We need a six-axis robot arm for plants that lay sealant and adhesive on car bodies. It should carry a 15 kg dispensing head, with its centre of mass up to 100 mm in front of the tool plate and 50 mm off its axis, and reach 1430 mm from the base's turning axis to the wrist centre. It also works close in, so the wrist centre has to come within 300 mm of the shoulder joint. The base turns at least 150° each way. With a light nozzle I want 225°/s from the three big joints and 400°/s from the wrist joints. The nozzle should return to the same spot within 0.2 mm, and the arm must stay put if the power fails.

The cells are wet and sticky. The arm gets hosed down, so make it IP67, and nothing on it may snag on a body or collect sealant. It stands on the floor, on plinths with a 450 x 300 mm top and four M16 threads, 230 mm apart front to back and 224 mm across. Keep it under 185 kg, because fitters hoist it in over other equipment. Tools follow ISO 9409-1-40-4-M6. The head also needs eight signal wires and a 6 mm air line, available on the forearm.

The control cabinet is a separate job. It runs on single-phase 230 V and is rated at 1.5 kW. All the arm's own power and position feedback should connect to it through one plug, so an arm can be swapped quickly. We expect to build about 400 a year. It's a mid-priced product: customers will pay for one that lasts in a wet cell, but not for exotic parts. Processes and suppliers are up to you.

**Design reasoning**

**What the load asks of the joints**

The worst static case is the arm stretched out level. The load then hangs 1430 mm plus the wrist's length plus 100 mm from the shoulder. I hold the distance from wrist centre to tool face to 122 mm, so the load's moment at J2 is 15 × 9.81 × 1.652 = 243 N·m. I estimate the links at another 460, about 705 N·m in all. At J3 the load gives 15 × 9.81 × 0.902 = 133 N·m, and with the links about 235. With the wrist bent square, J4 and J5 see about 36 N·m, and J6 sees 15 × 9.81 × 0.05 = 7.4.

**An arm that folds past itself**

I split the reach into a 750 mm upper arm and a 680 mm forearm, the shorter piece outboard to spare J3. J2 sits straight above J1, 580 mm over the plinth, so the reach is the same all round.

Working close in decides the layout. With both links in one plane, a forearm 118 mm high and an upper arm 154 mm wide would overlap near the elbow long before the wrist came home. I hang the upper arm on one side instead, and the forearm swings past it, 160° either way from straight. The wrist centre then comes to √(750² + 680² − 2 × 750 × 680 × cos 20°) = 258 mm from J2. The price is an offset load that twists the upper arm, so that is a closed, cored box.

**Keeping the cables out of the sealant**

An outside hose pack is cheap and easy to replace, but it snags and collects sealant. I run everything inside, which means J1 to J4 need hollow centres. A motor on the joint's axis would block them, so the J1 to J3 motors sit beside the axis and drive a centre gear through a pinion. The gear turns a hollow cycloidal reducer, and an aluminium guard tube keeps the leads off the turning parts. The J1 and J2 tubes have a 43 mm bore for a bundle of up to 26 mm.

Grips on both sides of J1 to J5 take the twist away from the plugs. J4 is the worst: 210° over 625 mm of free lead is 336° a metre. The leads are loose, greased cores without jackets, sleeved only at the clips.

**Motors and reducers**

J1 carries no weight on a level floor, only acceleration. Its 1.5 kW motor through 101.5:1 gives 486 N·m lasting and 1216 at peak, just inside the reducer's 490 and 1225.

J2 can't use the same reducer, since 490 N·m is below the 705 needed. It takes the next size, rated 980. A 2 kW motor through 119.4:1 gives 781 lasting. I cap its peak at 1500 N·m because J2's torque tilts J1's main bearing: I estimate 1610 N·m there, of 1764 allowed.

J3 has 1 kW through 81.6:1, for 261 lasting and 653 at peak; its reducer allows 265 and 660.

At the wrist, weight matters more. J4 and J5 use 400 W motors with toothed belts into strain-wave reducers, 60:1 and 80:1 overall, for 49 and 42 N·m lasting. J4's bearing may see about 530 N·m of tilt at J3's peak, an estimate, against 580 allowed. Like J1's, that leaves under a tenth on a guess: both have to be worked out, and the peaks cut if need be. For J6 I could bring a shaft through the wrist with bevel gears, but that adds play and seals. A 200 W motor fits in the wrist body and drives its reducer directly: 50:1, 22 N·m.

Every motor has a spring-applied brake and an absolute encoder, to hold the arm without power and know its position afterwards.

**Castings, gears and small pieces**

At 400 a year, die-casting tools for housings this size would not pay back, and weldments would need many joints kept watertight. I choose sand castings, cored, with milled seats. The base is ductile iron, since it doesn't move. All moving housings are A356 aluminium with walls mostly 6 to 8 mm thick, drafted for the pattern.

Seats follow the bought parts. The output pilots centre each link, and dowels only clock it in radial slots, so the two fits can't fight. Friction carries the torque: at J2, nine M12 screws on a 134 mm circle, at only 40 kN each and a friction of 0.15, hold 9 × 40 × 0.15 × 67 = 3600 N·m.

Gears are 16MnCr5, hobbed and case-hardened. Pulleys and guard tubes are turned from 6061, and flat steel pieces are laser-cut.

**Water, and running into the stops**

Each output has a two-lip seal on a stainless sleeve, so a worn track can be replaced. Covers sit on 1 mm nitrile gaskets squeezed to 0.8, and the other fixed joints that face water have O-rings, sealing washers or thread sealant. J1 to J3 have grease plugs on the outside, one on either side of the reducer, so new grease pushes out the old.

J1 stops on a steel block with urethane pads, at about 172°. The drive's peak there is 1216 / 0.1275 = 9.5 kN, which loads a 14 mm shank to 62 MPa in shear. Its bending and its pressure on the aluminium are still to be worked out. J2 and J3 stop on urethane sleeves over M16 screw heads. These stops are meant for teaching speed; from full speed the controller has to brake in time. It may fail with someone near, so before release the stops of all three joints must be made to halt the loaded arm from full speed. The blow has to be worked out, also on the bearings of J1 and J4, which it tilts, and longer buffers may take some of J1's spare 20°, but J3 must keep 157° one way to fold in to 293 mm.

**Connection, assembly and service**

One heavy-duty connector with three modules carries 24 motor, 24 encoder and 12 brake contacts. Signals and air have their own fittings below it and come out near the rear of the forearm. The connector plate pulls out 100 mm with the encoder battery on it.

Assembly goes upward. The J1 drive goes into the base, then the shoulder is bolted down through its cover opening, then come the J2 drive and the upper arm. The elbow is built on a bench with the J3 and J4 drives and the neck. The forearm bolts go in through four plugged holes in the fork's throat. The wrist, the J5 drive and the J6 drive follow, then the last harness clips and the covers. Both belts are reached behind covers, and their motors slide in slots for tension. A new J4 belt also needs the leads parted inside the elbow, since they run through its loop.

**Check against the brief**

- Payload of 15 kg at the stated offset: met for holding, on lasting torque at every joint. J2 has 781 N·m for 705, J3 261 for 235, J5 42 for 36. J2 and J3 have the least to spare, about 11%, on estimated weights without the caps, guards and sleeve, so both need a new sum with them. How hard the arm may accelerate with the load is to be tested.
- Reach: met, 1430 mm. Close work: met, 258 mm.
- Base turn: met, 170° each way.
- Speed with a light nozzle: to be tested. The gearing allows 225°/s at every big joint and 450°/s at the slowest wrist joint, where the J5 motor is at its 6000 rpm limit. But lifting the level arm alone at 225°/s takes 460 × 3.93 / 0.85 = 2.1 kW from the J2 motor, above the cabinet's 1.5, so the speed is missed there unless the buyer allows such peaks. The controller must lower speeds as the payload grows.
- Return within 0.2 mm: to be tested. The teeth are hobbed, not ground. Play of 0.16 mm at J1's centre gear becomes 0.16 / 78 / 32.54 × 1552 = 0.1 mm at the tool, half the allowance. The reducers and the other joints add theirs, not yet summed; ground gears could be set closer.
- Holding without power: brakes on all six axes; holding torque to be tested. J2's must hold 705 / 119.4 = 5.9 N·m at the motor, J3's 235 / 81.6 = 2.9; the order must say so.
- IP67: to be tested, on every arm before delivery.
- Lasting in a wet cell: missed. The tool flange and its screws, the J6 adapter, the retaining ring and the stops are blackened steel, which rusts; they must become stainless or plated.
- Nothing to snag or collect sealant: missed. No cable shows between the base and the forearm outlets, but from there the user's own lines run outside, and the stops, mounting bosses, screw notches and plug recesses are exposed. How much sealant they collect is to be tested. Before release, flush caps must fill the notches and recesses, smooth guards must enclose the stops and bosses, and a close sleeve must hold the user's lines along the forearm, with only the slack beyond it that J5 and J6 need to turn. That adds pieces to take off for service, and the guards need room beside the turning joints, which has to be worked out. The model still lacks the caps, guards and sleeve, and its stops are still the ones for teaching speed.
- Plinth: met, 395 × 260 mm over the foot and connector, on the given M16 pattern.
- Mass: to be tested. My own goal is 155 kg and the link-by-link estimate is 167. The guards, caps, sleeve and longer buffers must come out of the 18 kg left, so the first arm gets weighed with them on.
- Hoisting: the elbow takes an M10 eyebolt, rated 230 kg in a straight pull. The arm's pose and the load on its brakes need working out.
- Tool plate, signals and air: met, with the standard's four M6, three more between them and a 6 mm dowel hole on a 40 mm circle, eight cores and a 6 mm hose.
- One plug for drives, brakes and feedback: met.
- 230 V and 1.5 kW: the voltage is met, the power is to be tested. Lifting the full load at 225°/s takes 705 × 3.93 / 0.85 = 3.3 kW, so 1.5 kW can only be an average over the cycle. The buyer has yet to say if it may be; if not, the controller must cap power and speed.
- Cost: not costed. The reducers and the number of machined castings are where I would look first.
- Lead life under twist: to be tested, J4 first.

design.py (build123d, millimetres) builds the pieces and their assembly, and ends with product, the parts list, where each made piece names the folder of its shop programs. Part 1 of 4:

FILE: design.py
"""Six-axis industrial robot arm: 15 kg at a reach of 1430, sealed, with all drives and cables inside."""

import math
from dataclasses import dataclass, field, replace
from functools import cache

from build123d import *


# ------------------------------------------------------------------ axes and pose
J2_HEIGHT = 580
UPPER_ARM = 750
FOREARM = 680
FLANGE = 122  # wrist centre to tool face
LEAN = 27  # upper arm, back from upright
RISE = 25.8  # forearm, above level
NOD = 3  # wrist, above the forearm's line

ARM = Pos(0, 0, J2_HEIGHT) * Rot(0, LEAN, 0)  # origin on J2, z along the upper arm
ELBOW = ARM * Pos(0, 0, UPPER_ARM) * Rot(0, RISE - LEAN, 0)  # origin on J3, -x along the forearm
FORK = ELBOW * Pos(-FOREARM, 0, 0)  # origin at the wrist centre
WRIST = FORK * Rot(0, NOD, 0)

DRAFT = 1.2  # degrees, on the upright walls of castings
STOCK = 3  # left on castings where they are machined
SEAM = 1.5  # gap between two links
PLAY, MILLED_PLAY = 0.04, 0.12  # off a spigot's diameter: turned, and in a large milled register
TIGHT, SLIDE = 0.02, 0.02  # interference of a bearing's fixed ring (m5, N7), and play of its floating ring
FLOAT = 0.5  # room for a floating ring, along the axis
LEAD_IN = 0.6
GASKET_T, GASKET_GAP = 1, 0.8  # as cut, and as squeezed
O_RING, GROOVE = 2, (3, 1.5)  # cord; width and depth of its groove


# ------------------------------------------------------------------ sketches and plain solids
def sin(angle):
    return math.sin(math.radians(angle))


def cos(angle):
    return math.cos(math.radians(angle))


def tan(angle):
    return math.tan(math.radians(angle))


def polar(radius, angle, centre=(0, 0)):
    return centre[0] + radius * cos(angle), centre[1] + radius * sin(angle)


def bolt_circle(d, count, start=0, centre=(0, 0)):
    return [polar(d / 2, start + 360 * k / count, centre) for k in range(count)]


def at_x(x, way=1):
    """A plane across X that looks toward way; its u is y."""
    return Plane((x, 0, 0), (0, 1, 0), (way, 0, 0))


def at_y(y, way=-1):
    """A plane across Y that looks toward way; its u is x."""
    return Plane((0, y, 0), (1, 0, 0), (0, way, 0))


def at_z(z, way=1):
    return Plane((0, 0, z), (1, 0, 0), (0, 0, way))


def outline(corners, plane=Plane.XY, inset=0):
    """A closed sketch through corners (u, v) or (u, v, radius), drawn inward by inset."""
    if sum(a[0] * b[1] - a[1] * b[0] for a, b in zip(corners, [*corners[1:], corners[0]])) < 0:
        corners = corners[::-1]
    points, bends = [Vector(*c[:2]) for c in corners], []
    for k, corner in enumerate(corners):
        a, b = (points[k] - points[k - 1]).normalized(), (points[(k + 1) % len(points)] - points[k]).normalized()
        slope = math.tan(math.atan2(a.cross(b).Z, a.dot(b)) / 2)
        tip = points[k] + (Vector(-a.Y, a.X) - a * slope) * inset
        run = max(corner[2] - inset * math.copysign(1, slope), 0.5) * abs(slope) if corner[2:] else 0
        bends.append((tip - a * run, a, tip + b * run))
    edges = []
    for (start, way, end), after in zip(bends, [*bends[1:], bends[0]]):
        if (end - start).length > 1e-6:
            edges.append(Edge.make_tangent_arc(start, way, end))
        if (after[0] - end).length > 1e-6:
            edges.append(Edge.make_line(end, after[0]))
    return plane * Face(Wire(edges))


def both_sides(half):
    """Corners on one side of the u axis, and their mirror images."""
    return [*half, *[(c[0], -c[1], *c[2:]) for c in reversed(half) if c[1]]]


def smooth(points, plane=Plane.XY):
    """A closed sketch on a spline through points."""
    return plane * Face(Wire([Edge.make_spline([Vector(*p) for p in points], periodic=True, parameters=list(range(len(points) + 1)))]))


def oval(plane, right, up, left, down, full=(2, 2), centre=(0, 0)):
    """A closed sketch that reaches so far to each side; full: 2 an ellipse, 3 nearly square, for the right and the left half."""
    points = []
    for k in range(32):
        c, s = cos(k * 11.25), sin(k * 11.25)
        n = full[c < 0]
        r = (abs(c) ** n + abs(s) ** n) ** (-1 / n)
        points.append((centre[0] + r * c * (right if c > 0 else left), centre[1] + r * s * (up if s > 0 else down)))
    return smooth(points, plane)


def box(u0, u1, v0, v1, radius=0):
    """The corners of a rectangle."""
    return [(u, v, radius) if radius else (u, v) for u, v in ((u0, v0), (u1, v0), (u1, v1), (u0, v1))]


def prism(corners, plane, low, high, inset=0):
    return Solid.extrude(outline(corners, plane.offset(low), inset), plane.z_dir * (high - low))


def drafted(corners, plane, half, way=1):
    """A prism to both sides of a parting plane, with draft; way -1 gives a gap, which widens instead."""
    return lofted([outline(corners, plane.offset(h), way * abs(h) * tan(DRAFT)) for h in (-half, 0, half)], ruled=True)


def rod(d, low, high, plane=Plane.XY, centre=(0, 0)):
    return plane * Pos(*centre, low) * Solid.make_cylinder(d / 2, high - low)


def lofted(sections, ruled=False):
    return Solid.make_loft([s.outer_wire() for s in sections], ruled)


def turned(profile, plane=Plane.XY, centre=(0, 0)):
    """The solid of revolution of corners (diameter, height) or (diameter, height, radius) about the plane's normal."""
    section = outline([(c[0] / 2, *c[1:]) for c in profile], Plane.XZ)
    return plane * Pos(*centre) * Solid.revolve(section, 360, Axis.Z)


def above(plane):
    """All that lies above a plane."""
    return prism(box(-1500, 1500, -1500, 1500), plane, 0, 1500)


def cut(*solids):
    add(list(solids), mode=Mode.SUBTRACT)


def blend(first, second, radius, floor=-math.inf):
    """Two solids joined, with a fillet where they meet above a floor."""
    with BuildPart() as part:
        add([first, second])
        fillet([e for e in part.edges() if e.center().Z > floor and all(s.shell().distance_to(e @ 0.37) < 1e-3 for s in (first, second))], radius)
    return part.solid()


def with_lugs(body, lugs, radius):
    """A body with lugs and bosses, each blended in at its root."""
    for lug in lugs:
        body = blend(body, lug, radius)
    return body


# ------------------------------------------------------------------ machined features; each plane looks toward the tool
PITCH = {3: 0.5, 4: 0.7, 5: 0.8, 6: 1, 8: 1.25, 10: 1.5, 12: 1.75, 16: 2}
CLEARANCE = {3: 3.4, 4: 4.5, 5: 5.5, 6: 6.6, 8: 9, 10: 11, 12: 13.5}
HEAD_D = {3: 5.5, 4: 7, 5: 8.5, 6: 10, 8: 13, 10: 16, 12: 18, 16: 24}
WASHER = {5: (5.3, 10, 1), 8: (8.4, 16, 1.6), 12: (13, 24, 2.5)}  # ISO 7089: bore, outside, thickness
DRILL_POINT = 140


@dataclass(frozen=True)
class Holes:
    """Like holes: drilled, tapped or reamed; flat ones are counterbores. Metal may stand so far proud of the plane."""

    plane: Plane
    at: list
    d: float
    depth: float
    kind: str = "drill"
    through: bool = False
    proud: float = 0
    fine: float = 0

    @property
    def pitch(self):
        return self.fine or PITCH[self.d]

    @property
    def drill(self):
        """Diameter, and depth to the shoulder of its point."""
        if self.kind == "tap":
            return round(self.d - self.pitch + 0.001, 1), self.depth + 3 * self.pitch
        if self.kind == "ream":
            return self.d - 0.2, self.depth + 1
        return self.d, self.depth + self.through

    def solids(self):
        d, depth = self.drill
        point = 0 if self.kind == "flat" else d / 2 / tan(DRILL_POINT / 2)
        full = self.depth + 2 * self.pitch * self.through if self.kind == "tap" else self.depth
        steps = [(self.d, -full), (d, -full)] if d < self.d else []
        one = turned([(0, self.proud), (self.d, self.proud), *steps, (d, -depth), (0, -depth - point)])
        return [self.plane * Pos(*p) * one for p in self.at]

    def places(self, lift=0):
        """Where the screws of these holes bear, so far above the plane."""
        return [self.plane.location * Pos(*p, lift) for p in self.at]

    def threads(self):
        """The same, as a bought part lists them."""
        ends = [[tuple(self.plane.from_local_coords((*p, h))) for h in (0, -self.depth)] for p in self.at]
        return [{"male": False, "d": self.d, "pitch": self.pitch, "from": a, "to": b} for a, b in ends]


@dataclass(frozen=True)
class Facing:
    """A face cut in straight passes along u, which start and end in the air."""

    plane: Plane
    span: tuple
    proud: float = 5

    def solids(self):
        return [prism(box(*self.span), self.plane, 0, self.proud + 1)]


@dataclass(frozen=True)
class Pocket:
    """A floor on the plane, cleared from its outline so far inward."""

    plane: Plane
    corners: list
    proud: float
    width: float
    tool: float = 20

    def solids(self):
        return [prism(self.corners, self.plane, 0, self.proud + 1)]


@dataclass(frozen=True)
class Seat:
    """A stepped bore, (diameter, depth) by step, with a lead-in; cored is the hole that is there before, bored a diameter that the boring head finishes, eased the inner steps that have a lead-in too."""

    plane: Plane
    steps: list
    cored: float = 0
    centre: tuple = (0, 0)
    proud: float = 0
    lead_in: float = LEAD_IN
    bored: float = 0
    eased: tuple = ()

    def solids(self):
        mouth, top = self.steps[0][0], self.proud + 0.5
        profile = [(0, top), (mouth + 2 * self.lead_in, top), (mouth + 2 * self.lead_in, 0), (mouth, -self.lead_in)] if self.lead_in else [(0, top), (mouth, top)]
        for (d, depth), (after, _) in zip(self.steps, [*self.steps[1:], (0, 0)]):
            profile += [(d, -depth), *([(after + 2 * LEAD_IN, -depth), (after, -depth - LEAD_IN)] if after in self.eased else [(after, -depth)])]
        return [turned(profile, self.plane, self.centre)]


@dataclass(frozen=True)
class RingGroove:
    """The groove in a face for an O-ring of this bore."""

    plane: Plane
    bore: float
    centre: tuple = (0, 0)

    def solids(self):
        middle = self.bore + O_RING
        return [turned(box(middle - GROOVE[0], middle + GROOVE[0], -GROOVE[1], 0), self.plane, self.centre)]

    def ring(self):
        """Where its O-ring lies."""
        return self.plane.location * Pos(*self.centre, -GROOVE[1] / 2)


@dataclass(frozen=True)
class Spigot:
    """A round register with a lead-in, which stands on the plane; its shoulder is cleared to a diameter."""

    plane: Plane
    d: float
    high: float
    cleared: float

    def solids(self):
        tip = self.d - 2 * LEAD_IN
        return [turned([(self.d, 0), (self.cleared, 0), (self.cleared, self.high + 1), (tip, self.high + 1), (tip, self.high), (self.d, self.high - LEAD_IN)], self.plane)]


@dataclass(frozen=True)
class BackFace:
    """The far side of a web, faced through its hole for the heads of screws."""

    plane: Plane
    d: float
    hole: float
    wide: float = 6

    def solids(self):
        return [rod(self.d, -self.wide, 0, self.plane)]


@dataclass(frozen=True)
class Slot:
    """A straight cut of one cutter's width, with its floor on the plane; one that fits something is finished by a smaller tool."""

    plane: Plane
    start: tuple
    end: tuple
    d: float
    proud: float
    tool: float = 0

    def solids(self):
        way = Vector(*self.end) - Vector(*self.start)
        half, turn = self.d / 2, math.degrees(math.atan2(way.Y, way.X))
        return [self.plane * Pos(*self.start) * Rot(0, 0, turn) * prism(box(-half, way.length + half, -half, half, half), Plane.XY, 0, self.proud + 1)]


@dataclass(frozen=True)
class Grooves:
    """Round-bottomed grooves, evenly round the axis, from a radius outward."""

    plane: Plane
    count: int
    radius: float
    d: float
    proud: float

    def solids(self):
        return [solid for k in range(self.count) for solid in Slot(self.plane, polar(self.radius, 360 * k / self.count), polar(self.radius + 0.8, 360 * k / self.count), self.d, self.proud).solids()]


@dataclass(frozen=True)
class Notches:
    """Seats for screw heads, open toward the rim of a cover."""

    plane: Plane
    at: list
    rim: Face
    d: float
    proud: float

    def slots(self):
        edges = [self.rim.outer_wire().closest_points(Vector(*p))[0] - Vector(*p) for p in self.at]
        return [Slot(self.plane, p, tuple(Vector(*p) + out + out.normalized() * (self.d / 2 + 1))[:2], self.d, self.proud) for p, out in zip(self.at, edges)]

    def solids(self):
        return [solid for slot in self.slots() for solid in slot.solids()]


def machined(blank, cuts, core=None):
    """A blank, less its core and its machined features."""
    with BuildPart() as part:
        add(blank)
        if core:
            cut(core)
        cut(*[solid for feature in cuts.values() for solid in feature.solids()])
    return part.part


def clearance(holes, plane, depth):
    """Through holes for the screws of a tapped pattern."""
    return Holes(plane, holes.at, CLEARANCE[holes.d], depth, through=True)


def plug_cuts(name, plane, passage, proud=6):
    """A recessed M10 x 1 screw plug, through the wall or on a passage."""
    cuts = {f"{name} recess": Seat(plane.offset(proud), [(18, proud)], lead_in=0), f"{name} thread": Holes(plane, [(0, 0)], 10, 9.5, "tap", through=not passage, fine=1)}
    return {**cuts, f"{name} passage": Holes(plane.offset(-10), [(0, 0)], 5, passage - 10)} if passage else cuts


def dowel_slot(face, radius, angle, d, depth):
    """The seat of a reducer's dowel. It runs outward, so that the pilot alone centres the piece and the dowel only clocks it"""
    return Slot(face.offset(-depth), polar(radius - d / 4, angle), polar(radius + d / 4, angle), d + PLAY, depth, math.floor(0.75 * d))


def zero_mark(face, radius, angle):
    """A notch in the rim of a joint's face; it meets its fellow on the next link when the axis is at zero."""
    return Slot(face.offset(-2), polar(radius - 1, angle), polar(radius + 4, angle), 3, 2)


def flipped(plane, height=0):
    """The plane at that height, seen from behind: u stays, v turns round."""
    return Plane(plane.offset(height).origin, plane.x_dir, -plane.z_dir)


# ------------------------------------------------------------------ servo motors, each with brake and encoder
@dataclass(frozen=True)
class Motor:
    """Face on z = 0, shaft toward +z, sockets toward -x."""

    label: str
    frame: float
    length: float
    pilot: float
    circle: float
    screw: int
    flange: float
    shaft: float
    shaft_length: float
    key: float
    end_screw: int
    sockets: float  # how far behind the face
    torque: float
    amps: float
    grams: float
    angled: int = 0  # its plugs lead straight out, or toward the shaft (1) or the tail (-1)
    collar: float = 4
    grip: float = 0  # how far behind the face an M3 thread for a lead grip lies, on the flank with the plugs

    @property
    def holes(self):
        return bolt_circle(self.circle, 4, 45)

    @property
    def o_ring(self):
        return self.pilot + 4

    @property
    def grip_threads(self):
        return [Holes(at_x(-self.frame / 2, -1), [(0, self.grip)], 3, 7, "tap")] if self.grip else []

    def plug_half(self, side):
        """Half the width of the plug for power and brake (1), or of the encoder's (-1), which is smaller and keyed the other way."""
        return self.frame * (0.11 if side > 0 else 0.08)

    def socket(self, side):
        """Where the lead leaves that plug, and which way."""
        if self.angled:
            return (-self.frame / 2 - 0.45 * self.plug_half(side), side * self.frame * 0.15, self.angled * self.plug_half(side) - self.sockets), (0, 0, self.angled)
        return (-self.frame * 0.62, side * self.frame * 0.15, -self.sockets), (-1, 0, 0)

    @property
    def end_hole(self):
        return Holes(at_z(self.shaft_length), [(0, 0)], self.end_screw, 3 * self.end_screw, "tap")


J1_MOTOR = Motor("AC servo motor 130 frame 220 V 1.5 kW 6 N m 10 A, 5000 rpm at most, with shaft seal, 24 V brake and absolute encoder", 130, 165, 110, 145, 8, 14, 22, 42, 6, 6, 110, 6, 10, 7800)
J2_MOTOR = Motor("AC servo motor 130 frame 220 V 2 kW 7.7 N m 12.5 A, 5500 rpm at most, with shaft seal, 24 V brake and absolute encoder", 130, 178, 110, 145, 8, 14, 22, 42, 6, 6, 70, 7.7, 12.5, 9200)
J3_MOTOR = Motor("AC servo motor 80 frame 220 V 1 kW 4 N m 7 A, 6000 rpm at most, with shaft seal, 24 V brake and absolute encoder", 80, 145, 70, 90, 6, 8, 19, 35, 6, 5, 85, 4, 7, 3900, angled=1)
J5_MOTOR = Motor("AC servo motor 60 frame 220 V 400 W 1.27 N m 2.8 A, 6000 rpm at most, with 24 V brake and absolute encoder", 60, 125, 50, 70, 4, 8, 14, 29.5, 5, 4, 80, 1.27, 2.8, 1700)
J4_MOTOR = replace(J5_MOTOR, angled=-1)
J6_MOTOR = Motor("AC servo motor 60 frame 220 V 200 W 0.64 N m 1.6 A, 6000 rpm at most, with shaft seal, 24 V brake, absolute encoder and an M3 thread for a lead grip", 60, 105, 50, 70, 4, 8, 11, 25, 4, 4, 25, 0.64, 1.6, 1200, angled=-1, grip=39)


def make_motor(m):
    half, corner, cap = m.frame / 2, m.frame * 0.11, m.length * 0.18
    square = [(a * (half - corner * k), b * (half - corner * (1 - k))) for a, b, ks in ((1, 1, (0, 1)), (-1, 1, (1, 0)), (-1, -1, (0, 1)), (1, -1, (1, 0))) for k in ks]
    with BuildPart() as part:
        extrude(outline(square), cap - m.length)
        cut(*[rod(m.frame * 0.24, -m.length, -m.flange, centre=p) for p in m.holes])
        add(turned([(0, 1 - m.length + cap), (m.frame * 0.72, 1 - m.length + cap), (m.frame * 0.68, -m.length, 4), (0, -m.length)]))
        add(turned([(0, 0), (m.pilot - PLAY, 0), *end(m.pilot - PLAY, 3), (0, 3)]))
        for side in (1, -1):
            wide = m.plug_half(side)
            keyed = [(side * wide * u, wide * v) for u, v in ((-1, -1), (1, -1), (1, 0.5), (0.5, 1), (-1, 1))]
            add(prism(keyed, Plane((0, side * m.frame * 0.15, -m.sockets), (0, 1, 0), (-1, 0, 0)), half - 1, m.frame * 0.62))
        cut(rod(m.shaft + 6.1, -m.length / 2, 3), *[rod(CLEARANCE[m.screw], -m.flange, 0, centre=p) for p in m.holes], *[hole for holes in m.grip_threads for hole in holes.solids()])
    return part.part


def keyed_shaft(m, start):
    """A shaft end with its DIN 6885 key, on a collar."""
    with BuildPart() as part:
        add(turned([(0, start), (m.shaft + 6, start), (m.shaft + 6, m.collar), (m.shaft - 0.02, m.collar), (m.shaft - 0.02, m.shaft_length - 0.5), (m.shaft - 1, m.shaft_length), (0, m.shaft_length)]))
        add(prism(box(m.shaft / 2 - 2, m.shaft / 2 + m.key * 0.4, 0.01 - m.key / 2, m.key / 2 - 0.01), Plane.XY, m.collar + 3, m.shaft_length - 2))
        cut(*m.end_hole.solids())
    return part.part


def make_rotor(m):
    return keyed_shaft(m, 0.05 - m.length / 2)


def keyway(m):
    """Corners of the DIN 6885 keyway for a motor's shaft."""
    return box(0, m.shaft / 2 + m.key * 0.4 + 0.3, -m.key / 2, m.key / 2)


# ------------------------------------------------------------------ hollow cycloidal joints, J1 to J3
@dataclass(frozen=True)
class Cycloid:
    """One size of joint. Heights run along the axis from the ledge that carries the reducer, toward the output; the motor lies toward +u."""

    name: str
    label: str
    ratio: float
    grams: tuple  # case, carrier, input
    case: tuple  # its flange: diameter, thickness, height at which the sunk bolts bear
    pilot: tuple  # its body, on both sides of the flange: diameter, length below the ledge
    case_bolts: tuple  # circle, count, size, length
    output: tuple  # diameter, height of its face
    output_bolts: tuple  # circle, angles, size, length
    bore: float
    seam: float
    seal: tuple  # lip seal: bore, outside, width
    ledge: float  # thickness
    coupling: tuple  # of the input: diameter, height of its face
    gear_bolts: tuple
    gear: tuple  # module, teeth, width
    deck: tuple  # heights of its top and of the motor's face
    bearing: tuple
    tube: tuple  # bore, outside, flange, circle of its screws
    tube_seal: tuple
    web: tuple  # of the link on the output: thickness, centre hole
    clip: tuple  # on that web: u, v and angle of the loop that holds the harness
    dowel: float = 180  # its angle

    @property
    def gear_top(self):
        return self.coupling[1] + 2

    def offset(self, teeth):
        return self.gear[0] * (self.gear[1] + teeth) / 2

    @property
    def case_at(self):
        return bolt_circle(self.case_bolts[0], self.case_bolts[1], 180 / self.case_bolts[1])

    @property
    def output_at(self):
        return [polar(self.output_bolts[0] / 2, angle) for angle in self.output_bolts[1]]

    @property
    def dowel_at(self):
        return [polar(self.output_bolts[0] / 2, self.dowel)]

    @property
    def post_at(self):
        return polar(CLIP_REACH, self.clip[2] + 90, self.clip[:2])

    @property
    def seats(self):
        """Steps of the housing's bore. A flange as wide as the seal is itself the pilot, and the seal's shoulder."""
        deep = self.seam + self.ledge + 1
        if self.case[0] == self.seal[1]:
            return [(self.case[0], self.seam), (self.pilot[0] + 1, deep)]
        return [(self.seal[1], self.seal[2]), (self.case[0] + 1, self.seam), (self.pilot[0], deep)]

    @property
    def skirt(self):
        """The link's spigot reaches down round the case's body: height of its end, and its bore."""
        return self.case[1] + 2, self.pilot[0] + 2

    @property
    def grease_way(self):
        """Radius of the grease passage in the link, between the output and the spigot."""
        return round((self.output[0] + self.skirt[1]) / 4)

    @property
    def output_holes(self):
        return Holes(at_z(self.output[1]), self.output_at, self.output_bolts[2], self.output_bolts[3] - self.web[0] + 1, "tap")

    @property
    def spigot(self):
        """How far the link's spigot stands out of its shoulder."""
        return self.seam + SEAM - self.skirt[0]

    @property
    def washer(self):
        return WASHER[self.output_bolts[2]]

    @property
    def case_groove(self):
        return RingGroove(at_z(0, -1), self.seats[-1][0] + 3)

    @property
    def output_o_ring(self):
        return self.output[0] - 10

    @property
    def tube_holes(self):
        return Holes(at_z(self.output[1]), bolt_circle(self.tube[3], 3, 60), 4, 8, "tap")

    @property
    def gear_holes(self):
        return Holes(at_z(self.coupling[1], -1), bolt_circle(*self.gear_bolts[:2]), self.gear_bolts[2], 8, "tap")


CLIP_REACH = 22  # from a harness clip's loop to its screw
OUTPUT_SEAT = 4  # how deep a reducer's output sits in its link
OUTPUT_DOWEL = 8  # diameter
NINE = tuple(range(0, 360, 40))
TWO_GROUPS = tuple(middle + step for middle in (0, 180) for step in (-23, 0, 23))  # on the carrier's two posts: none lies under the shoulder's J2 gear case
# The seats take the catalogue sizes 50C (222 x 68, bore 57), 100C (250 x 73, bore 71) and 27C (181 x 57.5, bore 43).
LARGE = Cycloid("Large", "hollow cycloidal reducer size 50C, 32.54:1, 490 N m and 1225 at peak, with main bearings for 1764 N m", 32.54, (6150, 7650, 800), (222, 30, 18), (176, 16), (204, 12, 8, 30), (150, 52), (122, TWO_GROUPS, 12, 40), 57, 46,
                (200, 225, 15), 24, (100, -32), (86, 6, 6, 14), (2, 78, 16), (-51, -72), (60, 78, 10), (43, 48, 80, 68), (48, 62, 7), (18, 92), (35, 72, 160), 90)
# J2 carries the arm's weight: the next size, on the same centre gear
HEAVY = replace(LARGE, name="Heavy", label="hollow cycloidal reducer size 100C, 36.75:1, 980 N m and 2450 at peak, with main bearings for 2450 N m", ratio=36.75, grams=(8700, 9720, 1080), case=(250, 31, 18), pilot=(199, 16),
                case_bolts=(232, 16, 8, 30), output=(166, 57), output_bolts=(134, NINE, 12, 40), bore=71, seal=(220, 250, 15), tube=(43, 48, 92, 82), web=(18, 100), clip=(62, 0, 0), dowel=180)
SMALL = Cycloid("Small", "hollow cycloidal reducer size 27C, 36.57:1, 265 N m and 660 at peak, with main bearings for 980 N m", 36.57, (3400, 4450, 350), (181, 27, 14), (140, 12), (161, 12, 6, 25), (122, 45.5), (90, NINE, 8, 30), 43, 39,
                (160, 185, 10), 19, (74, -24), (62, 6, 5, 10), (1.5, 58, 12), (-40, -58), (45, 58, 7), (32, 36, 64, 54), (36, 48, 7), (16, 68), (47, 0, 0))
J1_PINION, J2_PINION, J3_PINION = 25, 24, 26  # teeth
# Each joint has two grease plugs on the outside: the grease goes into the housing's gear room, through the reducer, and out by a passage in the link.


def housing_cuts(name, c, plane, teeth, m):
    """What a housing needs for the reducer, the centre gear's bearing (which floats in it), the tube's seal and the motor."""
    deck, face = plane.offset(c.deck[0]), flipped(plane, c.deck[1])
    a, reach, seat = c.offset(teeth), m.frame / 2 + 3, c.bearing[2] + 1 + c.tube_seal[2]
    return {
        f"{name} seal and reducer seats": Seat(plane.offset(c.seam), c.seats, c.seats[-1][0] - 2 * STOCK, eased=c.pilot[:1]),
        f"{name} gear bearing and tube seal seats": Seat(deck, [(c.bearing[1] + SLIDE, c.bearing[2] + FLOAT), (c.bearing[1] - 5, c.bearing[2] + 1), (c.tube_seal[1], seat), (c.tube[1] + 5, c.deck[0] - c.deck[1] + STOCK + 1)], c.tube[1] - 4, proud=1, bored=c.bearing[1] + SLIDE, eased=c.tube_seal[1:2]),
        f"{name} reducer bolts": Holes(plane, c.case_at, c.case_bolts[2], c.case_bolts[3] - c.case[2] + 2 * PITCH[c.case_bolts[2]], "tap"),
        f"{name} motor face": Pocket(face, box(a - reach, a + reach, -reach, reach, m.frame * 0.2), STOCK, reach - 12, 50 if m.frame > 100 else 20),
        f"{name} motor pilot": Seat(face, [(m.pilot, 4)], c.gear[0] * (teeth + 2), (a, 0)),
        f"{name} motor bolts": Holes(face, [(a + u, v) for u, v in m.holes], m.screw, 1.7 * m.screw, "tap"),
        f"{name} motor O-ring": RingGroove(face, m.o_ring, (a, 0)),
    }


def gear_room(c, plane, teeth, m, d, shift=0):
    """The core of a housing from its mouth to the far side of the deck, which holds the centre gear and the pinion, with a dome over its end washer and screw."""
    a, pinion = c.offset(teeth), c.gear[0] * (teeth + 2) + 9
    mouth, ledge = (bore - 2 * STOCK for bore, _ in c.seats[-2:])
    return [turned([(0, c.seam + 12), (mouth, c.seam + 12), (mouth, STOCK, 3), (ledge, STOCK), (ledge, -c.ledge - 1), (0, -c.ledge - 1)], plane),
            turned([(0, -c.ledge), (d, -c.ledge, 4), (d, c.deck[0], 4), (0, c.deck[0])], plane, (shift, 0)),
            rod(c.tube[1] - 4, c.deck[1] - 12, c.deck[0] + 1, plane),
            rod(pinion, c.deck[1] - 12, -c.ledge - 0.5, plane, (a, 0)),
            rod(m.shaft + 13, -c.ledge - 2, -c.ledge + 6, plane, (a, 0))]


def motor_pad(c, plane, teeth, m, bosses, boss=24):
    """What the deck gains for the motor, round the tube, and for bosses on the motor's side."""
    a, reach, low = c.offset(teeth), m.frame / 2 + 1, c.deck[1] - STOCK
    return [prism(box(a - reach, a + reach, -reach, reach, m.frame * 0.2), plane, low, c.deck[0]), rod(c.bearing[1] + 14, low + 2, c.deck[0], plane),
            *[rod(boss, low + 1, c.deck[0], plane, (u, -v)) for u, v in bosses]]


def output_cuts(name, c, plane, cleared, grease):
    """What a link needs on the output of a reducer; the plane is the joint's. grease: angle and depth of its passage."""
    face, (thick, hole), reach = flipped(plane, c.output[1]), c.web, c.seal[0] / 2 + 6
    tip, deep = flipped(plane, c.skirt[0]), c.output[1] - c.skirt[0]
    return {
        f"{name} spigot end": Facing(tip, (-reach, reach, -reach, reach), STOCK),
        f"{name} sleeve seat and shoulder": Spigot(flipped(plane, c.seam + SEAM), c.seal[0], c.spigot, cleared),
        f"{name} room for the case": Seat(tip, [(c.skirt[1], deep - OUTPUT_SEAT)], hole - 2 * STOCK),
        f"{name} output seat": Seat(face.offset(OUTPUT_SEAT), [(c.output[0], OUTPUT_SEAT), (hole, thick + 9)], hole - 2 * STOCK),
        f"{name} bolt faces": BackFace(face.offset(-thick), max(round(2 * math.hypot(*c.post_at)) + 13, c.output_bolts[0] + c.washer[1] + 2), hole),
        f"{name} output O-ring": RingGroove(face, c.output_o_ring),
        f"{name} output bolts": Holes(face, c.output_at, CLEARANCE[c.output_bolts[2]], thick, through=True),
        f"{name} dowel slot": dowel_slot(face, c.output_bolts[0] / 2, -c.dowel, OUTPUT_DOWEL, 10),
        f"{name} grease passage": Holes(face.offset(OUTPUT_SEAT), [polar(c.grease_way, -grease[0])], 6, grease[1]),
        f"{name} clip post": Holes(face, [(c.post_at[0], -c.post_at[1])], 5, thick, "tap", through=True),
    }


def output_boss(c, plane):
    d, low, high = c.seal[0] + 2 * STOCK, c.skirt[0] - STOCK, c.seam + SEAM + 2
    return turned([(0, low), (d, low), (d + 1.2, high), (0, high)], plane)


def output_room(c, plane):
    """The inside of the spigot, as cast."""
    d, low, floor = c.skirt[1] - 2 * STOCK, c.skirt[0] - 12, c.output[1] - OUTPUT_SEAT - STOCK
    return turned([(0, low), (d + 1.4, low), (d, floor, 3), (0, floor)], plane)


def output_core(c, plane):
    """The cored hole through the web."""
    return rod(c.web[1] - 2 * STOCK, c.output[1] - 16, c.output[1] + c.web[0] + 12, plane)


# ------------------------------------------------------------------ base
COLUMN_D, BASE_TOP = 234, 310
BASE_WALL, HUMP_ROOF = 8, 10
J1 = Plane((0, 0, BASE_TOP - LARGE.seam), (-1, 0, 0), (0, 0, 1))
FOOT_T, FOOT_HALF = 31, 130
FOOT_FRONT, FOOT_REAR = (-208, -168, 55), (178, 157, 14)  # x in the middle, x at the sides, corner radius
HUMP_ROWS = [(-118, -162, 254), (0, -199, 277), (118, -162, 254)]  # y, front at the foot, top
HUMP_ROLL, HUMP_TAPER = 80, 1.5  # radius from front to top; lean of its walls
HUMP_SIDE = [(-210, 73), (-20, 114.5)]  # its flank in plan, at the foot
BOX_REAR, BOX_HALF, BOX_TOP = 167, 74, 205
J1_LUG = [(110, 278), (135, 293, 3), (135, BASE_TOP + 5), (110, BASE_TOP + 5)]  # the stop at the back of the column
LUG_FOOT = [(110, 273), (133, 289), (133, 294), (110, 294)]  # braces it below the stop block's path
LUG_HALF, LUG_FOOT_HALF = 6.5, 12
BASE_PLUG = Plane((112, 0, 227), (0, 1, 0), (1, 0, 0))  # J1's grease inlet
RELIEF, RELIEF_HALF, CROSS_HALF = 6, 70, 20  # channels under the foot
ANCHORS = [(x, y) for x in (-115, 115) for y in (-112, 112)]  # for M16 floor bolts
SUMP = both_sides([(-192, 80, 30), (-120, 90, 60), (40, 90, 40), (104, 50, 30)])  # the underside's plate
SUMP_Z, PLATE_T = 12, 3
SUMP_SCREWS = both_sides([(-184, 28), (-154, 77), (-85, 82), (-25, 82), (35, 81), (95, 42)])
HATCH_AT = Plane((BOX_REAR, 0, 121), (0, 1, 0), (1, 0, 0))  # the connector plate
HATCH = box(-70, 70, -80, 80, 6)
HATCH_SCREWS = [(u, v) for u in (-63, 63) for v in (-73, -24, 24, 73)] + [(0, -73), (0, 73)]
DECK_SCREWS = Holes(flipped(J1, LARGE.deck[1]), [(-50, -22), (-30, -46)], 5, 9.5, "tap")  # the harness's post and the earth screw


@cache
def foot_plan():
    with BuildSketch() as plan:
        with BuildLine():
            for middle, side, _ in (FOOT_FRONT, FOOT_REAR):
                ThreePointArc((side, -FOOT_HALF), (middle, 0), (side, FOOT_HALF))
            for y in (-FOOT_HALF, FOOT_HALF):
                Line((FOOT_FRONT[1], y), (FOOT_REAR[1], y))
        make_face()
        fillet(plan.vertices().group_by(Axis.X)[0], FOOT_FRONT[2])
        fillet(plan.vertices().group_by(Axis.X)[-1], FOOT_REAR[2])
    return plan.face()


def hump(wall=0):
    """The front hump, which covers the J1 motor; with a wall, its inside."""
    lean = tan(HUMP_TAPER)
    with BuildPart() as part:
        loft([outline([(0, 0), (0, top - wall), (front + wall + lean * top, top - wall - 6, HUMP_ROLL - wall), (front + wall, 0)], at_y(y)) for y, front, top in HUMP_ROWS])
        loft([outline(both_sides([(x, y - wall - lean * (z - FOOT_T)) for x, y in HUMP_SIDE]), at_z(z)) for z in (20, 300)], mode=Mode.INTERSECT)
        flanks = sorted(part.faces(), key=lambda f: -abs(f.normal_at().Y))[:2]
        fillet([e for f in flanks for e in f.edges() if e.center().Z > 25 and e.center().X < -40], 9)
    return part.part


@cache
def base_skin():
    crown = 140 * tan(DRAFT)
    column = rod(COLUMN_D, 10, BASE_TOP + STOCK, Plane((0, 0, 0), (-1, 0, 0), (0, 0, 1)))
    rear_box = prism([(-BOX_HALF - 2, 10), (BOX_HALF + 2, 10), (BOX_HALF - 2, BOX_TOP, 5), (0, BOX_TOP + crown / 2), (2 - BOX_HALF, BOX_TOP, 5)], at_x(0), 60, 200) & drafted(box(0, BOX_REAR + STOCK + 1.6, 0, 300), at_y(0), 80)
    with BuildPart() as part:
        extrude(at_z(-STOCK) * foot_plan(), FOOT_T + 10, (0, 0, 1))
        add(prism([(-140, -STOCK), (140, -STOCK), (140, FOOT_T), (0, FOOT_T + crown), (-140, FOOT_T)], at_x(0), -250, 250), mode=Mode.INTERSECT)
        add(blend(blend(column, hump().solid(), 6, FOOT_T), rear_box.solid(), 8, FOOT_T))
        add(drafted(J1_LUG, at_y(0), LUG_HALF) - above(at_z(BASE_TOP + STOCK)))
        add(drafted(LUG_FOOT, at_y(0), LUG_FOOT_HALF))
    return part.part


def hump_attic():
    """The gear room runs on under the hump's roof, above the motor's deck and outside the reducer's ledge"""
    with BuildPart() as part:
        add(hump(HUMP_ROOF))
        cut(above(flipped(J1, LARGE.deck[0])), rod(COLUMN_D, -LARGE.ledge - 1, LARGE.seam, J1))
    return part.part


@cache
def base_core():
    deck, inner = J1.origin.Z + LARGE.deck[0], COLUMN_D - 2 * BASE_WALL
    with BuildPart() as core:
        add([hump(BASE_WALL), rod(inner, 20, 260, Plane((0, 0, 0), (-1, 0, 0), (0, 0, 1)))])
        add(prism(box(-64, 64, 40, BOX_TOP - BASE_WALL, 6), at_x(0), 60, BOX_REAR - 14))
        cut(above(at_z(deck - 10)), above(at_z(SUMP_Z + 16, -1)), *motor_pad(LARGE, J1, J1_PINION, J1_MOTOR, DECK_SCREWS.at))
        add(prism(SUMP, Plane.XY, -12, SUMP_Z + 17, 15))
        add(prism(HATCH, HATCH_AT, -15, 12, 14))
        add([*gear_room(LARGE, J1, J1_PINION, J1_MOTOR, inner), hump_attic()])
        cut(prism(box(-11, 11, -20, 20), BASE_PLUG, -12, 4))
    return core.part


BASE_CUTS = {
    "long relief": Facing(at_z(RELIEF, -1), (-215, 185, -RELIEF_HALF, RELIEF_HALF), RELIEF + STOCK),
    "cross relief": Slot(at_z(RELIEF, -1), (0, -160), (0, 160), 2 * CROSS_HALF, RELIEF + 2 * STOCK),
    "seat of the underside plate": Pocket(at_z(SUMP_Z, -1), SUMP, SUMP_Z + 2 * STOCK, 20),
    "underside plate screws": Holes(at_z(SUMP_Z, -1), SUMP_SCREWS, 5, 9, "tap"),
    "foot": Facing(at_z(0, -1), (-215, 185, -135, 135), STOCK),
    "M16 anchors": Holes(at_z(0, -1), ANCHORS, 18, FOOT_T + 2, through=True),
    "floor dowels": Holes(at_z(0, -1), [(x, y) for x in (-86, 86) for y in (-117, 117)], 8, FOOT_T + 2, "ream", through=True),
    "jacking screws": Holes(at_z(0, -1), [(x, y) for x in (-62, 62) for y in (-119, 119)], 8, FOOT_T + 2, "tap", through=True),
    "transport holes": Holes(at_z(0, -1), [(-143, y) for y in (-102, 102)], 11, FOOT_T + 2, through=True),
    "top": Facing(at_z(BASE_TOP), (-125, 140, -125, 125), STOCK),
    **housing_cuts("J1", LARGE, J1, J1_PINION, J1_MOTOR),
    "J1 zero mark": zero_mark(at_z(BASE_TOP), COLUMN_D / 2, 90),
    "anchor spot faces": Holes(at_z(FOOT_T - 2), ANCHORS, 30, 0, "flat", proud=4),
    "post and earth seats": Holes(DECK_SCREWS.plane, DECK_SCREWS.at, 16, 0, "flat", proud=STOCK + 1),
    "post and earth screws": DECK_SCREWS,
    "connector face": Facing(HATCH_AT, (-80, 80, -84, 91)),
    "connector plate screws": Holes(HATCH_AT, HATCH_SCREWS, 5, 9, "tap"),
    **plug_cuts("J1 grease inlet", BASE_PLUG, 0),
}


def make_base():
    return machined(base_skin(), BASE_CUTS, base_core())


# ------------------------------------------------------------------ shoulder
DRUM_D, DRUM_FACE = 260, -152
WALL = 8
J1_OUT = Plane(J1.origin, (1, 0, 0), (0, 0, 1))  # on each output, u is the way that the harness leaves
J2 = Plane((0, DRUM_FACE + HEAVY.seam, J2_HEIGHT), (0, 0, -1), (0, -1, 0))
SHOULDER_FOOT = BASE_TOP + SEAM
# z, half width, reach to the far side, fullness there
TRUNK_ROWS = [(290, 117, 117, 2), (325, 117, 117, 2), (360, 117.3, 123, 2.1), (395, 118.5, 139, 2.45), (440, 120.5, 158, 2.9), (510, 122, 166, 3), (580, 117, 162, 3)]
SLOPE = 30  # of the cover's seat, from upright
SHOULDER_SEAT = Plane((0, 25, J2_HEIGHT), (1, 0, 0), (0, cos(SLOPE), sin(SLOPE)))  # v runs downhill
J1_DOG = [(-110, 16, 358), (-150, 10.5, 335)]  # carries the stop block: x, half width, top
STOP_SHANK, J1_STOP_SCREWS = (-128, 14, 22), [(-142, 0)]  # the block's shank in the dog: x, diameter, length
J2_LUG = [(29, 396, 4), (57, 394, 4), (63, 402, 4), (56, 426, 4), (34, 427, 4), (28, 414, 4)]  # x, z at its tip
J2_LUG_TIP = -143
J2_LUG_POCKET = (45, 411, 16, 28, 11)  # each lug is cored from inside: x, z, diameter at the floor and at the mouth, metal left at the tip
SHOULDER_PLUG = Plane((0, -112, 364), (1, 0, 0), (0, -1, 0))
DRUM_PLUG = Plane((125, -68, J2_HEIGHT), (0, 1, 0), (1, 0, 0))  # J2's grease inlet
DECK_RIB = (24, 22)  # wide, and thick with the deck: through it the drum's wall feeds the J2 motor's pad as it freezes
SHOULDER_POST = Holes(flipped(J2, HEAVY.deck[1]), [(-CLIP_REACH, -60)], 5, 9.5, "tap")  # for the harness, before J2
# half of the cover's outline on its seat (v, u), and how it closes (height, scale, shift downhill)
SHOULDER_RIM = [(-150, 0), (-133, 61), (-89, 105), (-37, 126), (12, 129), (60, 121), (110, 117), (165, 104), (208, 62), (221, 0)]
SHOULDER_DOME = [(0, 1, 0), (14, 0.95, 7), (34, 0.84, 22), (56, 0.68, 42), (76, 0.5, 60), (88, 0.34, 70)]
RIM = 15  # width of the land under a cover


def trunk(wall=0):
    return lofted([oval(Plane((0, 0, z), (0, 1, 0), (0, 0, 1)), far - wall, half - wall, COLUMN_D / 2 - wall, half - wall, (full, 2)) for z, half, far, full in TRUNK_ROWS])


def drum(wall=0):
    return rod(DRUM_D - 2 * wall, -300, 80, Plane(J2.origin, (0, 0, 1), J2.z_dir))


def j2_lug(side):
    return lofted([outline([(side * x, z, r) for x, z, r in J2_LUG], at_y(y), -grow) for y, grow in ((-88, 7), (J2_LUG_TIP, 0))])


def j2_lug_pocket(side):
    x, z, floor, mouth, tip = J2_LUG_POCKET
    return turned([(0, -tip), (floor, -tip, 5), (mouth, -60), (0, -60)], at_y(J2_LUG_TIP), (side * x, z))


def shoulder_rim(plane, inset=0, scale=1, shift=0):
    middle, long, wide = (SHOULDER_RIM[0][0] + SHOULDER_RIM[-1][0]) / 2, (SHOULDER_RIM[-1][0] - SHOULDER_RIM[0][0]) / 2, max(u for _, u in SHOULDER_RIM)
    return smooth([(u * (scale - inset / wide), middle + (v - middle) * (scale - inset / long) + shift) for v, u in both_sides(SHOULDER_RIM)], plane)


@cache
def shoulder_screws():
    edge = shoulder_rim(Plane.XY, RIM / 2).outer_wire()
    half = [(round(2 * (edge @ (k / 12)).Y) / 2, round(2 * (edge @ (k / 12)).X) / 2) for k in range(7)]
    return [(u, v) for v, u in both_sides(half)]


@cache
def shoulder_skin():
    dog = lofted([outline(box(-half, half, 300, top, 2), at_x(x)) for x, half, top in J1_DOG])
    with BuildPart() as part:
        add(blend(with_lugs(blend(trunk(), drum(), 24), [j2_lug(1), j2_lug(-1)], 6), dog, 4))
        cut(above(SHOULDER_SEAT.offset(STOCK)), above(at_y(DRUM_FACE - STOCK)), above(at_z(SHOULDER_FOOT - STOCK, -1)))
        add(output_boss(LARGE, J1_OUT))
    return part.part


@cache
def shoulder_core():
    deck, floor = HEAVY.deck[0] - 10, J1.origin.Z + LARGE.output[1] + LARGE.web[0] + STOCK
    gear_case = [rod(DRUM_D + 1, deck, 90, J2), rod(78, deck, 0, J2, (HEAVY.offset(J2_PINION), 0)), *motor_pad(HEAVY, J2, J2_PINION, J2_MOTOR, SHOULDER_POST.at, 18)]
    rib = prism(box(-DECK_RIB[0] / 2, DECK_RIB[0] / 2, HEAVY.bearing[0] / 2, DRUM_D / 2), J2, HEAVY.deck[0] - DECK_RIB[1], HEAVY.deck[0])
    with BuildPart() as core:
        add([trunk(WALL), drum(WALL), j2_lug_pocket(1), j2_lug_pocket(-1)])
        cut(above(SHOULDER_SEAT.offset(-RIM)), above(at_z(floor, -1)))
        extrude(shoulder_rim(SHOULDER_SEAT.offset(-RIM - 2), RIM), RIM + 14, SHOULDER_SEAT.z_dir)
        cut(*gear_case, rib, prism(box(-11, 11, -120, -74, 5), Plane.XY, 300, 378))
        add([output_room(LARGE, J1_OUT), output_core(LARGE, J1_OUT), *gear_room(HEAVY, J2, J2_PINION, J2_MOTOR, 220, 10)])
    return core.part


SHOULDER_CUTS = {
    **output_cuts("J1", LARGE, J1_OUT, 310, (270, 56)),
    "J1 zero mark": zero_mark(at_z(SHOULDER_FOOT, -1), COLUMN_D / 2, 270),
    "stop block shank": Seat(at_z(SHOULDER_FOOT, -1), [(STOP_SHANK[1], 1)], centre=(STOP_SHANK[0], 0)),
    "stop block bore": Holes(at_z(SHOULDER_FOOT, -1), [(STOP_SHANK[0], 0)], STOP_SHANK[1], STOP_SHANK[2] + 1, "ream"),
    "stop block screws": Holes(at_z(SHOULDER_FOOT, -1), J1_STOP_SCREWS, 6, 14, "tap"),
    "drum face": Facing(J2.offset(HEAVY.seam), (-135, 135, -135, 135), STOCK),
    **housing_cuts("J2", HEAVY, J2, J2_PINION, J2_MOTOR),
    "J2 zero mark": zero_mark(J2.offset(HEAVY.seam), DRUM_D / 2, 90),
    "clip post seat": Holes(SHOULDER_POST.plane, SHOULDER_POST.at, 20, 0, "flat", proud=STOCK + 1),
    "clip post": SHOULDER_POST,
    **plug_cuts("J1 grease outlet", SHOULDER_PLUG, 31),
    **plug_cuts("J2 grease inlet", DRUM_PLUG, 18),
    "cover seat": Facing(SHOULDER_SEAT, (-140, 140, -160, 235), STOCK),
    "cover screws": Holes(SHOULDER_SEAT, shoulder_screws(), 5, 9, "tap"),
}


def make_shoulder():
    return machined(shoulder_skin(), SHOULDER_CUTS, shoulder_core())


def cover_cuts(rim, screws, size, seat, proud):
    """A cover's gasket face, and its screws in notches."""
    edge = rim.bounding_box()
    return {
        "gasket face": Facing(at_z(0, -1), (edge.min.X - 5, edge.max.X + 5, -edge.max.Y - 5, 5 - edge.min.Y), STOCK),
        "screw holes": Holes(at_z(0, -1), [(u, -v) for u, v in screws], CLEARANCE[size], seat, through=True),
        "screw notches": Notches(at_z(seat), screws, rim, 2 * size, proud),
    }


@cache
def shoulder_cover_skin():
    with BuildPart() as part:
        loft([shoulder_rim(at_z(h), 0, scale, shift) for h, scale, shift in [(-STOCK, 1.008, -1), *SHOULDER_DOME[1:]]])
    return part.part


@cache
def shoulder_cover_core():
    rows = [(-STOCK - 1, RIM, 1, 0), (12, 13, 0.95, 4), (31, 9, 0.84, 20), (52, 6, 0.68, 41), (71, 5, 0.5, 60), (82, 3, 0.34, 70)]
    return lofted([shoulder_rim(at_z(h), inset, scale, shift) for h, inset, scale, shift in rows])


STEEP = 150  # downhill of this, the cover's screws are longer
SHOULDER_COVER_CUTS = {
    **cover_cuts(shoulder_rim(Plane.XY), [p for p in shoulder_screws() if p[1] < STEEP], 5, 4, 27),
    "deep screw holes": Holes(at_z(0, -1), [(u, -v) for u, v in shoulder_screws() if v > STEEP], CLEARANCE[5], 16.5, through=True),
    "deep screw notches": Notches(at_z(16.5), [p for p in shoulder_screws() if p[1] > STEEP], shoulder_rim(Plane.XY), 10, 36),
    "joint line": Slot(at_z(12), (113, 78), (130, 78), 5, 18),
    "joint line, rear": Slot(at_z(12), (-113, 78), (-130, 78), 5, 18),
}


def make_shoulder_cover():
    return machined(shoulder_cover_skin(), SHOULDER_COVER_CUTS, shoulder_cover_core())


# ------------------------------------------------------------------ upper arm
HUB_D, ELBOW_FACE = 194, -114
ARM_WALL = 7
J2_OUT = Plane((0, J2.origin.Y, 0), (0, 0, 1), (0, -1, 0))
J3_OUT = Plane((0, ELBOW_FACE + SMALL.seam, UPPER_ARM), (0, 0, -1), (0, -1, 0))
LARGE_SEAT = Plane((0, -313, 0), (1, 0, 0), (0, -cos(12), -sin(12)))  # the large cover leans out along the arm
SMALL_SEAT = Plane((0, -246, UPPER_ARM), (1, 0, 0), (0, -cos(16), sin(16)))  # the small one leans in
LARGE_SCREWS, SMALL_SCREWS = bolt_circle(246, 8), bolt_circle(180, 6)
ARM_PARTING = -200
# z, half width, inner face, start of the bevel, half width of the outer face, outer face
ARM_ROWS = [(30, 124, -188, -300, 92, -322), (130, 110, -181, -301, 78, -331), (230, 94, -173, -294, 64, -324), (330, 83, -166, -284, 55, -314), (430, 78, -161, -272, 50, -303), (530, 77, -158, -258, 49, -291), (630, 82, -157, -243, 52, -277), (730, 91, -157, -226, 58, -250)]
ARM_BOSSES = [(176, -346), (599, -294)]  # z and top of each pair
ARM_BOSS_X = 34
# The bumpers meet their lugs some degrees past the controller's limits. Each is a urethane sleeve on the head of a cap screw; its wide steel collar lies below the lug's path
J2_BUMPERS, J3_BUMPERS = both_sides([(172, 34)]), [(117, 0)]  # on the inner face
J2_BUTTRESS, J3_BUTTRESS = both_sides([(100, 64), (191, 50, 19)]), both_sides([(80, 34), (136, 18, 18)])  # solid pads that tie their bosses to the hubs
BUMPER_D, BUMPER_SCREW, COLLAR_D, COLLAR_L = 34, 16, 30, 6
FEED_RIB, FEED_RIB_T, FEED_RIB_ANGLES = 22, 19, (90, 145)  # inside each hub's wall, from its web to the land under its cover, which they feed as it freezes: width, thickness with the wall, and angles from the beam
ARM_EARTH = Holes(flipped(J2_OUT, HEAVY.output[1]), [HEAVY.post_at], 5, HEAVY.web[0], "tap", through=True)  # across from the clip's post
HUB_PLUGS = [Plane((DRUM_D / 2 - 5, -171, 0), (0, 1, 0), (1, 0, 0)), Plane((HUB_D / 2 - 5, -128, UPPER_ARM), (0, 1, 0), (1, 0, 0))]  # the grease outlets of J2 and J3

def arm_beam(wall=0):
    sections, lean = [], tan(DRAFT)
    for z, half, inner, bevel, outer_half, outer in ARM_ROWS:
        side = [(inner, half - lean * (inner - ARM_PARTING), 11), (ARM_PARTING, half), (bevel, half - lean * (ARM_PARTING - bevel), 12), (outer, outer_half, 12)]
        sections.append(outline(both_sides(side), Plane((0, 0, z), (0, 1, 0), (0, 0, 1)), wall))
    return lofted(sections)


def circle(d, plane):
    return plane * Face(Wire.make_circle(d / 2))


def arm_hub(d, z, face, seat, wall=0, sunk=0, rounded=False):
    """A barrel about a joint, from its face to its cover's seat, widest at the parting; a short one is rounded there."""
    swell = 2 * tan(DRAFT) * (face - ARM_PARTING)
    inner, widest, outer = (d - 0.5, Plane((0, face, z), (1, 0, 0), (0, -1, 0))), (d + swell, Plane((0, ARM_PARTING, z), (1, 0, 0), (0, -1, 0))), (d - 2, seat.offset(-sunk))

    def between(a, b, share):
        origin, normal = (getattr(a[1], name) * (1 - share) + getattr(b[1], name) * share for name in ("origin", "z_dir"))
        return circle(a[0] * (1 - share) + b[0] * share - 2 * wall, Plane(origin, normal.cross(Vector(1, 0, 0)), normal))

    before, after = ((0, 0.5, 0.9), (0.1, 1)) if rounded else ((0, 1), (1,))
    return lofted([*[between(inner, widest, share) for share in before], *[between(widest, outer, share) for share in after]], ruled=not rounded)


def buttress(corners, face, deep):
    """A drafted pad, from just below a hub's face down into the beam."""
    return lofted([outline(corners, face.offset(h), (STOCK - h) * tan(3)) for h in (STOCK, deep)])


@cache
def arm_skin():
    hubs = [arm_hub(HUB_D, UPPER_ARM, ELBOW_FACE - SEAM + STOCK, SMALL_SEAT, sunk=-STOCK, rounded=True), arm_hub(DRUM_D, 0, DRUM_FACE - SEAM + STOCK, LARGE_SEAT, sunk=-STOCK)]
    stops = [(J2_OUT.offset(HEAVY.seam + SEAM), J2_BUTTRESS, 40, J2_BUMPERS), (J3_OUT.offset(SMALL.seam + SEAM), J3_BUTTRESS, 50, J3_BUMPERS)]
    with BuildPart() as part:
        add(with_lugs(with_lugs(arm_beam(), hubs, 8), [buttress(corners, face, deep) for face, corners, deep, _ in stops], 5))
        add([output_boss(HEAVY, J2_OUT), output_boss(SMALL, J3_OUT)])
        cut(output_room(HEAVY, J2_OUT), output_room(SMALL, J3_OUT))
        add([turned([(0, -19), (27, -19), (17, -8, 8), (15, 2), (0, 2)], at_y(top), (x, z)) for z, top in ARM_BOSSES for x in (-ARM_BOSS_X, ARM_BOSS_X)])
        add([turned([(0, -STOCK), (COLLAR_D + 2, -STOCK), (COLLAR_D + 3, 2 * STOCK), (0, 2 * STOCK)], face, p) for face, _, _, spots in stops for p in spots])
    return part.part


@cache
def arm_core():
    with BuildPart() as core:
        add(arm_beam(ARM_WALL))
        for c, plane, d, z, seat in ((HEAVY, J2_OUT, DRUM_D, 0, LARGE_SEAT), (SMALL, J3_OUT, HUB_D, UPPER_ARM, SMALL_SEAT)):
            cut(above(seat.offset(-RIM + 1)) & rod(d + 16, 0, 400, plane))
            ribs = [plane * Rot(0, 0, side * angle) * prism(box(d / 2 - FEED_RIB_T, d, -FEED_RIB / 2, FEED_RIB / 2, 4), Plane.XY, 0, 300) for angle in FEED_RIB_ANGLES for side in (-1, 1)]
            add(arm_hub(d, z, plane.origin.Y - c.output[1] - c.web[0] - STOCK, seat, ARM_WALL, RIM) - ribs)
            add([rod(d - 2 * RIM, -RIM - 2, 12, seat), output_core(c, plane)])
        cut(*[rod(24, 20, 37, J2_OUT.offset(HEAVY.seam + SEAM), p) for p in J2_BUMPERS])
    return core.part


ARM_CUTS = {
    **output_cuts("J2", HEAVY, J2_OUT, DRUM_D + 8, (270, 14)),
    **output_cuts("J3", SMALL, J3_OUT, 272, (90, 14)),
    "J2 bumper faces": Slot(flipped(J2_OUT, HEAVY.seam + SEAM), (J2_BUMPERS[0][0], -90), (J2_BUMPERS[0][0], 90), 40, STOCK),
    "J2 bumper screws": Holes(flipped(J2_OUT, HEAVY.seam + SEAM), J2_BUMPERS, BUMPER_SCREW, 22, "tap"),
    "J3 bumper screws": Holes(flipped(J3_OUT, SMALL.seam + SEAM), J3_BUMPERS, BUMPER_SCREW, 22, "tap"),
    "earth screw": ARM_EARTH,
    "J2 zero mark": zero_mark(flipped(J2_OUT, HEAVY.seam + SEAM), DRUM_D / 2, 90),
    "J3 zero mark": Slot(flipped(J3_OUT, SMALL.seam + SEAM + 4), (0, 96), (0, 101), 4, 4),
    **{f"boss faces at {z}": Slot(at_y(top), (-70, z), (70, z), 20, 2) for z, top in ARM_BOSSES},
    **{f"boss threads at {z}": Holes(at_y(top), [(-ARM_BOSS_X, z), (ARM_BOSS_X, z)], 6, 10, "tap") for z, top in ARM_BOSSES},
    "large cover seat": Facing(LARGE_SEAT, (-135, 135, -135, 142), STOCK),
    "large cover screws": Holes(LARGE_SEAT, LARGE_SCREWS, 5, 9.5, "tap"),
    "small cover seat": Facing(SMALL_SEAT, (-102, 102, -122, 102), STOCK),
    "small cover screws": Holes(SMALL_SEAT, SMALL_SCREWS, 4, 9, "tap"),
    **plug_cuts("J2 grease outlet", HUB_PLUGS[0], 34),
    **plug_cuts("J3 grease outlet", HUB_PLUGS[1], 27),
}


def make_upper_arm():
    return machined(arm_skin(), ARM_CUTS, arm_core())


# the round covers: diameter, height of the rim, crown, screws, their size
LARGE_COVER, SMALL_COVER = (DRUM_D - 1, 7, 4, LARGE_SCREWS, 5), (HUB_D - 1, 9, 3, SMALL_SCREWS, 4)


def round_cover_skin(d, rim, crown):
    with BuildPart() as part:
        with BuildSketch(Plane.XZ):
            with BuildLine():
                Polyline((0, rim + crown), (0, -STOCK), (d / 2 + 0.1, -STOCK), (d / 2 - 0.2, rim - 2), (d / 2 - 2.5, rim))
                TangentArc((0, rim + crown), (d / 2 - 2.5, rim), tangent=(1, 0))
            make_face()
        revolve(axis=Axis.Z)
    return part.part


def round_cover_core(d, rim, crown):
    return turned([(0, -STOCK - 1), (d - 2 * RIM, -STOCK - 1), (d - 2 * RIM - 2, rim - 4.5, 2), (0, rim + crown - 5)])


def round_cover_cuts(d, rim, crown, screws, size):
    return cover_cuts(circle(d, Plane.XY), screws, size, rim - size + 1, size + 1)


def make_round_cover(cover):
    return machined(round_cover_skin(*cover[:3]), round_cover_cuts(*cover), round_cover_core(*cover[:3]))


# ------------------------------------------------------------------ elbow housing
NOSE_D, NOSE_FACE = 158, -150
THIN_WALL = 6
J3 = Plane((0, J3_OUT.origin.Y, 0), (sin(20), 0, -cos(20)), (0, -1, 0))
J4_SEAM, J4_SEAL = 33, (125, 145, 10)
J4_CASE, J4_PILOT = 142, 104  # diameters of the J4 reducer
J4 = at_x(NOSE_FACE + J4_SEAM, -1)  # on the ledge of the J4 reducer
J4_BOLTS = Holes(J4, bolt_circle(130, 12, 15), 6, 18, "tap")
# x, reach to the far side, up, to the near side, down
ELBOW_ROWS = [(-156, 78.5, 78.5, 78.5, 78.5), (-128, 82, 84, 82, 84), (-100, 85, 95, 85, 94), (-72, 86, 106, 87, 105), (-44, 86, 115, 88, 116), (-16, 86, 120, 89, 125), (12, 86, 121, 89, 130), (40, 86, 118, 88, 132), (68, 84, 109, 84, 127), (94, 78, 91, 74, 110), (114, 60, 64, 54, 83), (124, 38, 39, 33, 53), (129, 15, 15, 13, 20)]
ELBOW_SEAT = at_y(92, 1)  # of the far cover, on which v runs down
ELBOW_RIM = [(-125, 0), (-122, -86, 40), (-50, -113, 70), (106, -110, 70), (118, 0), (114, 131, 88), (-26, 131, 56), (-60, 86, 16), (-122, 70, 42)]
ELBOW_SCREWS = [(-117, 0), (-103, -84), (-30, -105), (45, -104), (102, -62), (110, 10), (98, 88), (60, 117), (10, 123.5), (-34, 106), (-92, 69)]
ELBOW_DOME = (24, 50, 138, 48)  # over the J3 motor: u, v, diameter, height
LIFT_BOSS = (-87, 28, 111)  # x, diameter, top
J3_LUG = both_sides([(-123, 8, 6), (-80, 19)])
J3_LUG_TIP = -108
ELBOW_PLUG = Plane((-102, -84 * cos(38), 84 * sin(38)), (1, 0, 0), (0, -cos(38), sin(38)))
BARREL_PLUG = Plane((0, -46, 97), (1, 0, 0), (0, 0, 1))  # J3's grease inlet
ELBOW_POSTS = Holes(at_y(J3.origin.Y - SMALL.deck[1], 1), [(-38, 17), (48, -20)], 5, 9.5, "tap")  # for the harness, on the J3 deck
J4_MOTOR_AT = Plane((-60, 50, 45), (0, 1, 0), (-1, 0, 0))
BRACKET_PAD = Holes(at_y(86, 1), [(-42, -84), (2, -84)], 5, 9, "tap")


def elbow_hull(wall=0):
    return lofted([oval(at_x(x - wall * max(0, x - 40) / 80), far - wall, up - wall, near - wall, down - wall) for x, far, up, near, down in ELBOW_ROWS])


def elbow_flank(rows, wall=0):
    """The bulge on the far side, by y and how far it lies inside the cover's outline."""
    return lofted([outline(ELBOW_RIM, at_y(y, 1), inset + wall) for y, inset in rows])


@cache
def elbow_skin():
    barrel = turned([(0, 36), (HUB_D + 3, 36), (HUB_D - 0.5, STOCK - ELBOW_FACE), (0, STOCK - ELBOW_FACE)], Plane((0, 0, 0), (0, 0, 1), (0, -1, 0)))
    lug = lofted([outline(J3_LUG, at_y(y), -grow) for y, grow in ((-70, 3), (J3_LUG_TIP - 2, 0))])
    boss = turned([(0, 88), (LIFT_BOSS[1] + 5, 88), (LIFT_BOSS[1], LIFT_BOSS[2] + 2), (0, LIFT_BOSS[2] + 2)], centre=(LIFT_BOSS[0], 0))
    with BuildPart() as part:
        add(with_lugs(blend(elbow_hull(), barrel, 18), [lug, boss], 4))
        cut(above(at_x(NOSE_FACE - STOCK, -1)))
        add(elbow_flank([(4, 9), (50, 0), (ELBOW_SEAT.origin.Y + STOCK, 0)]))
    return part.part
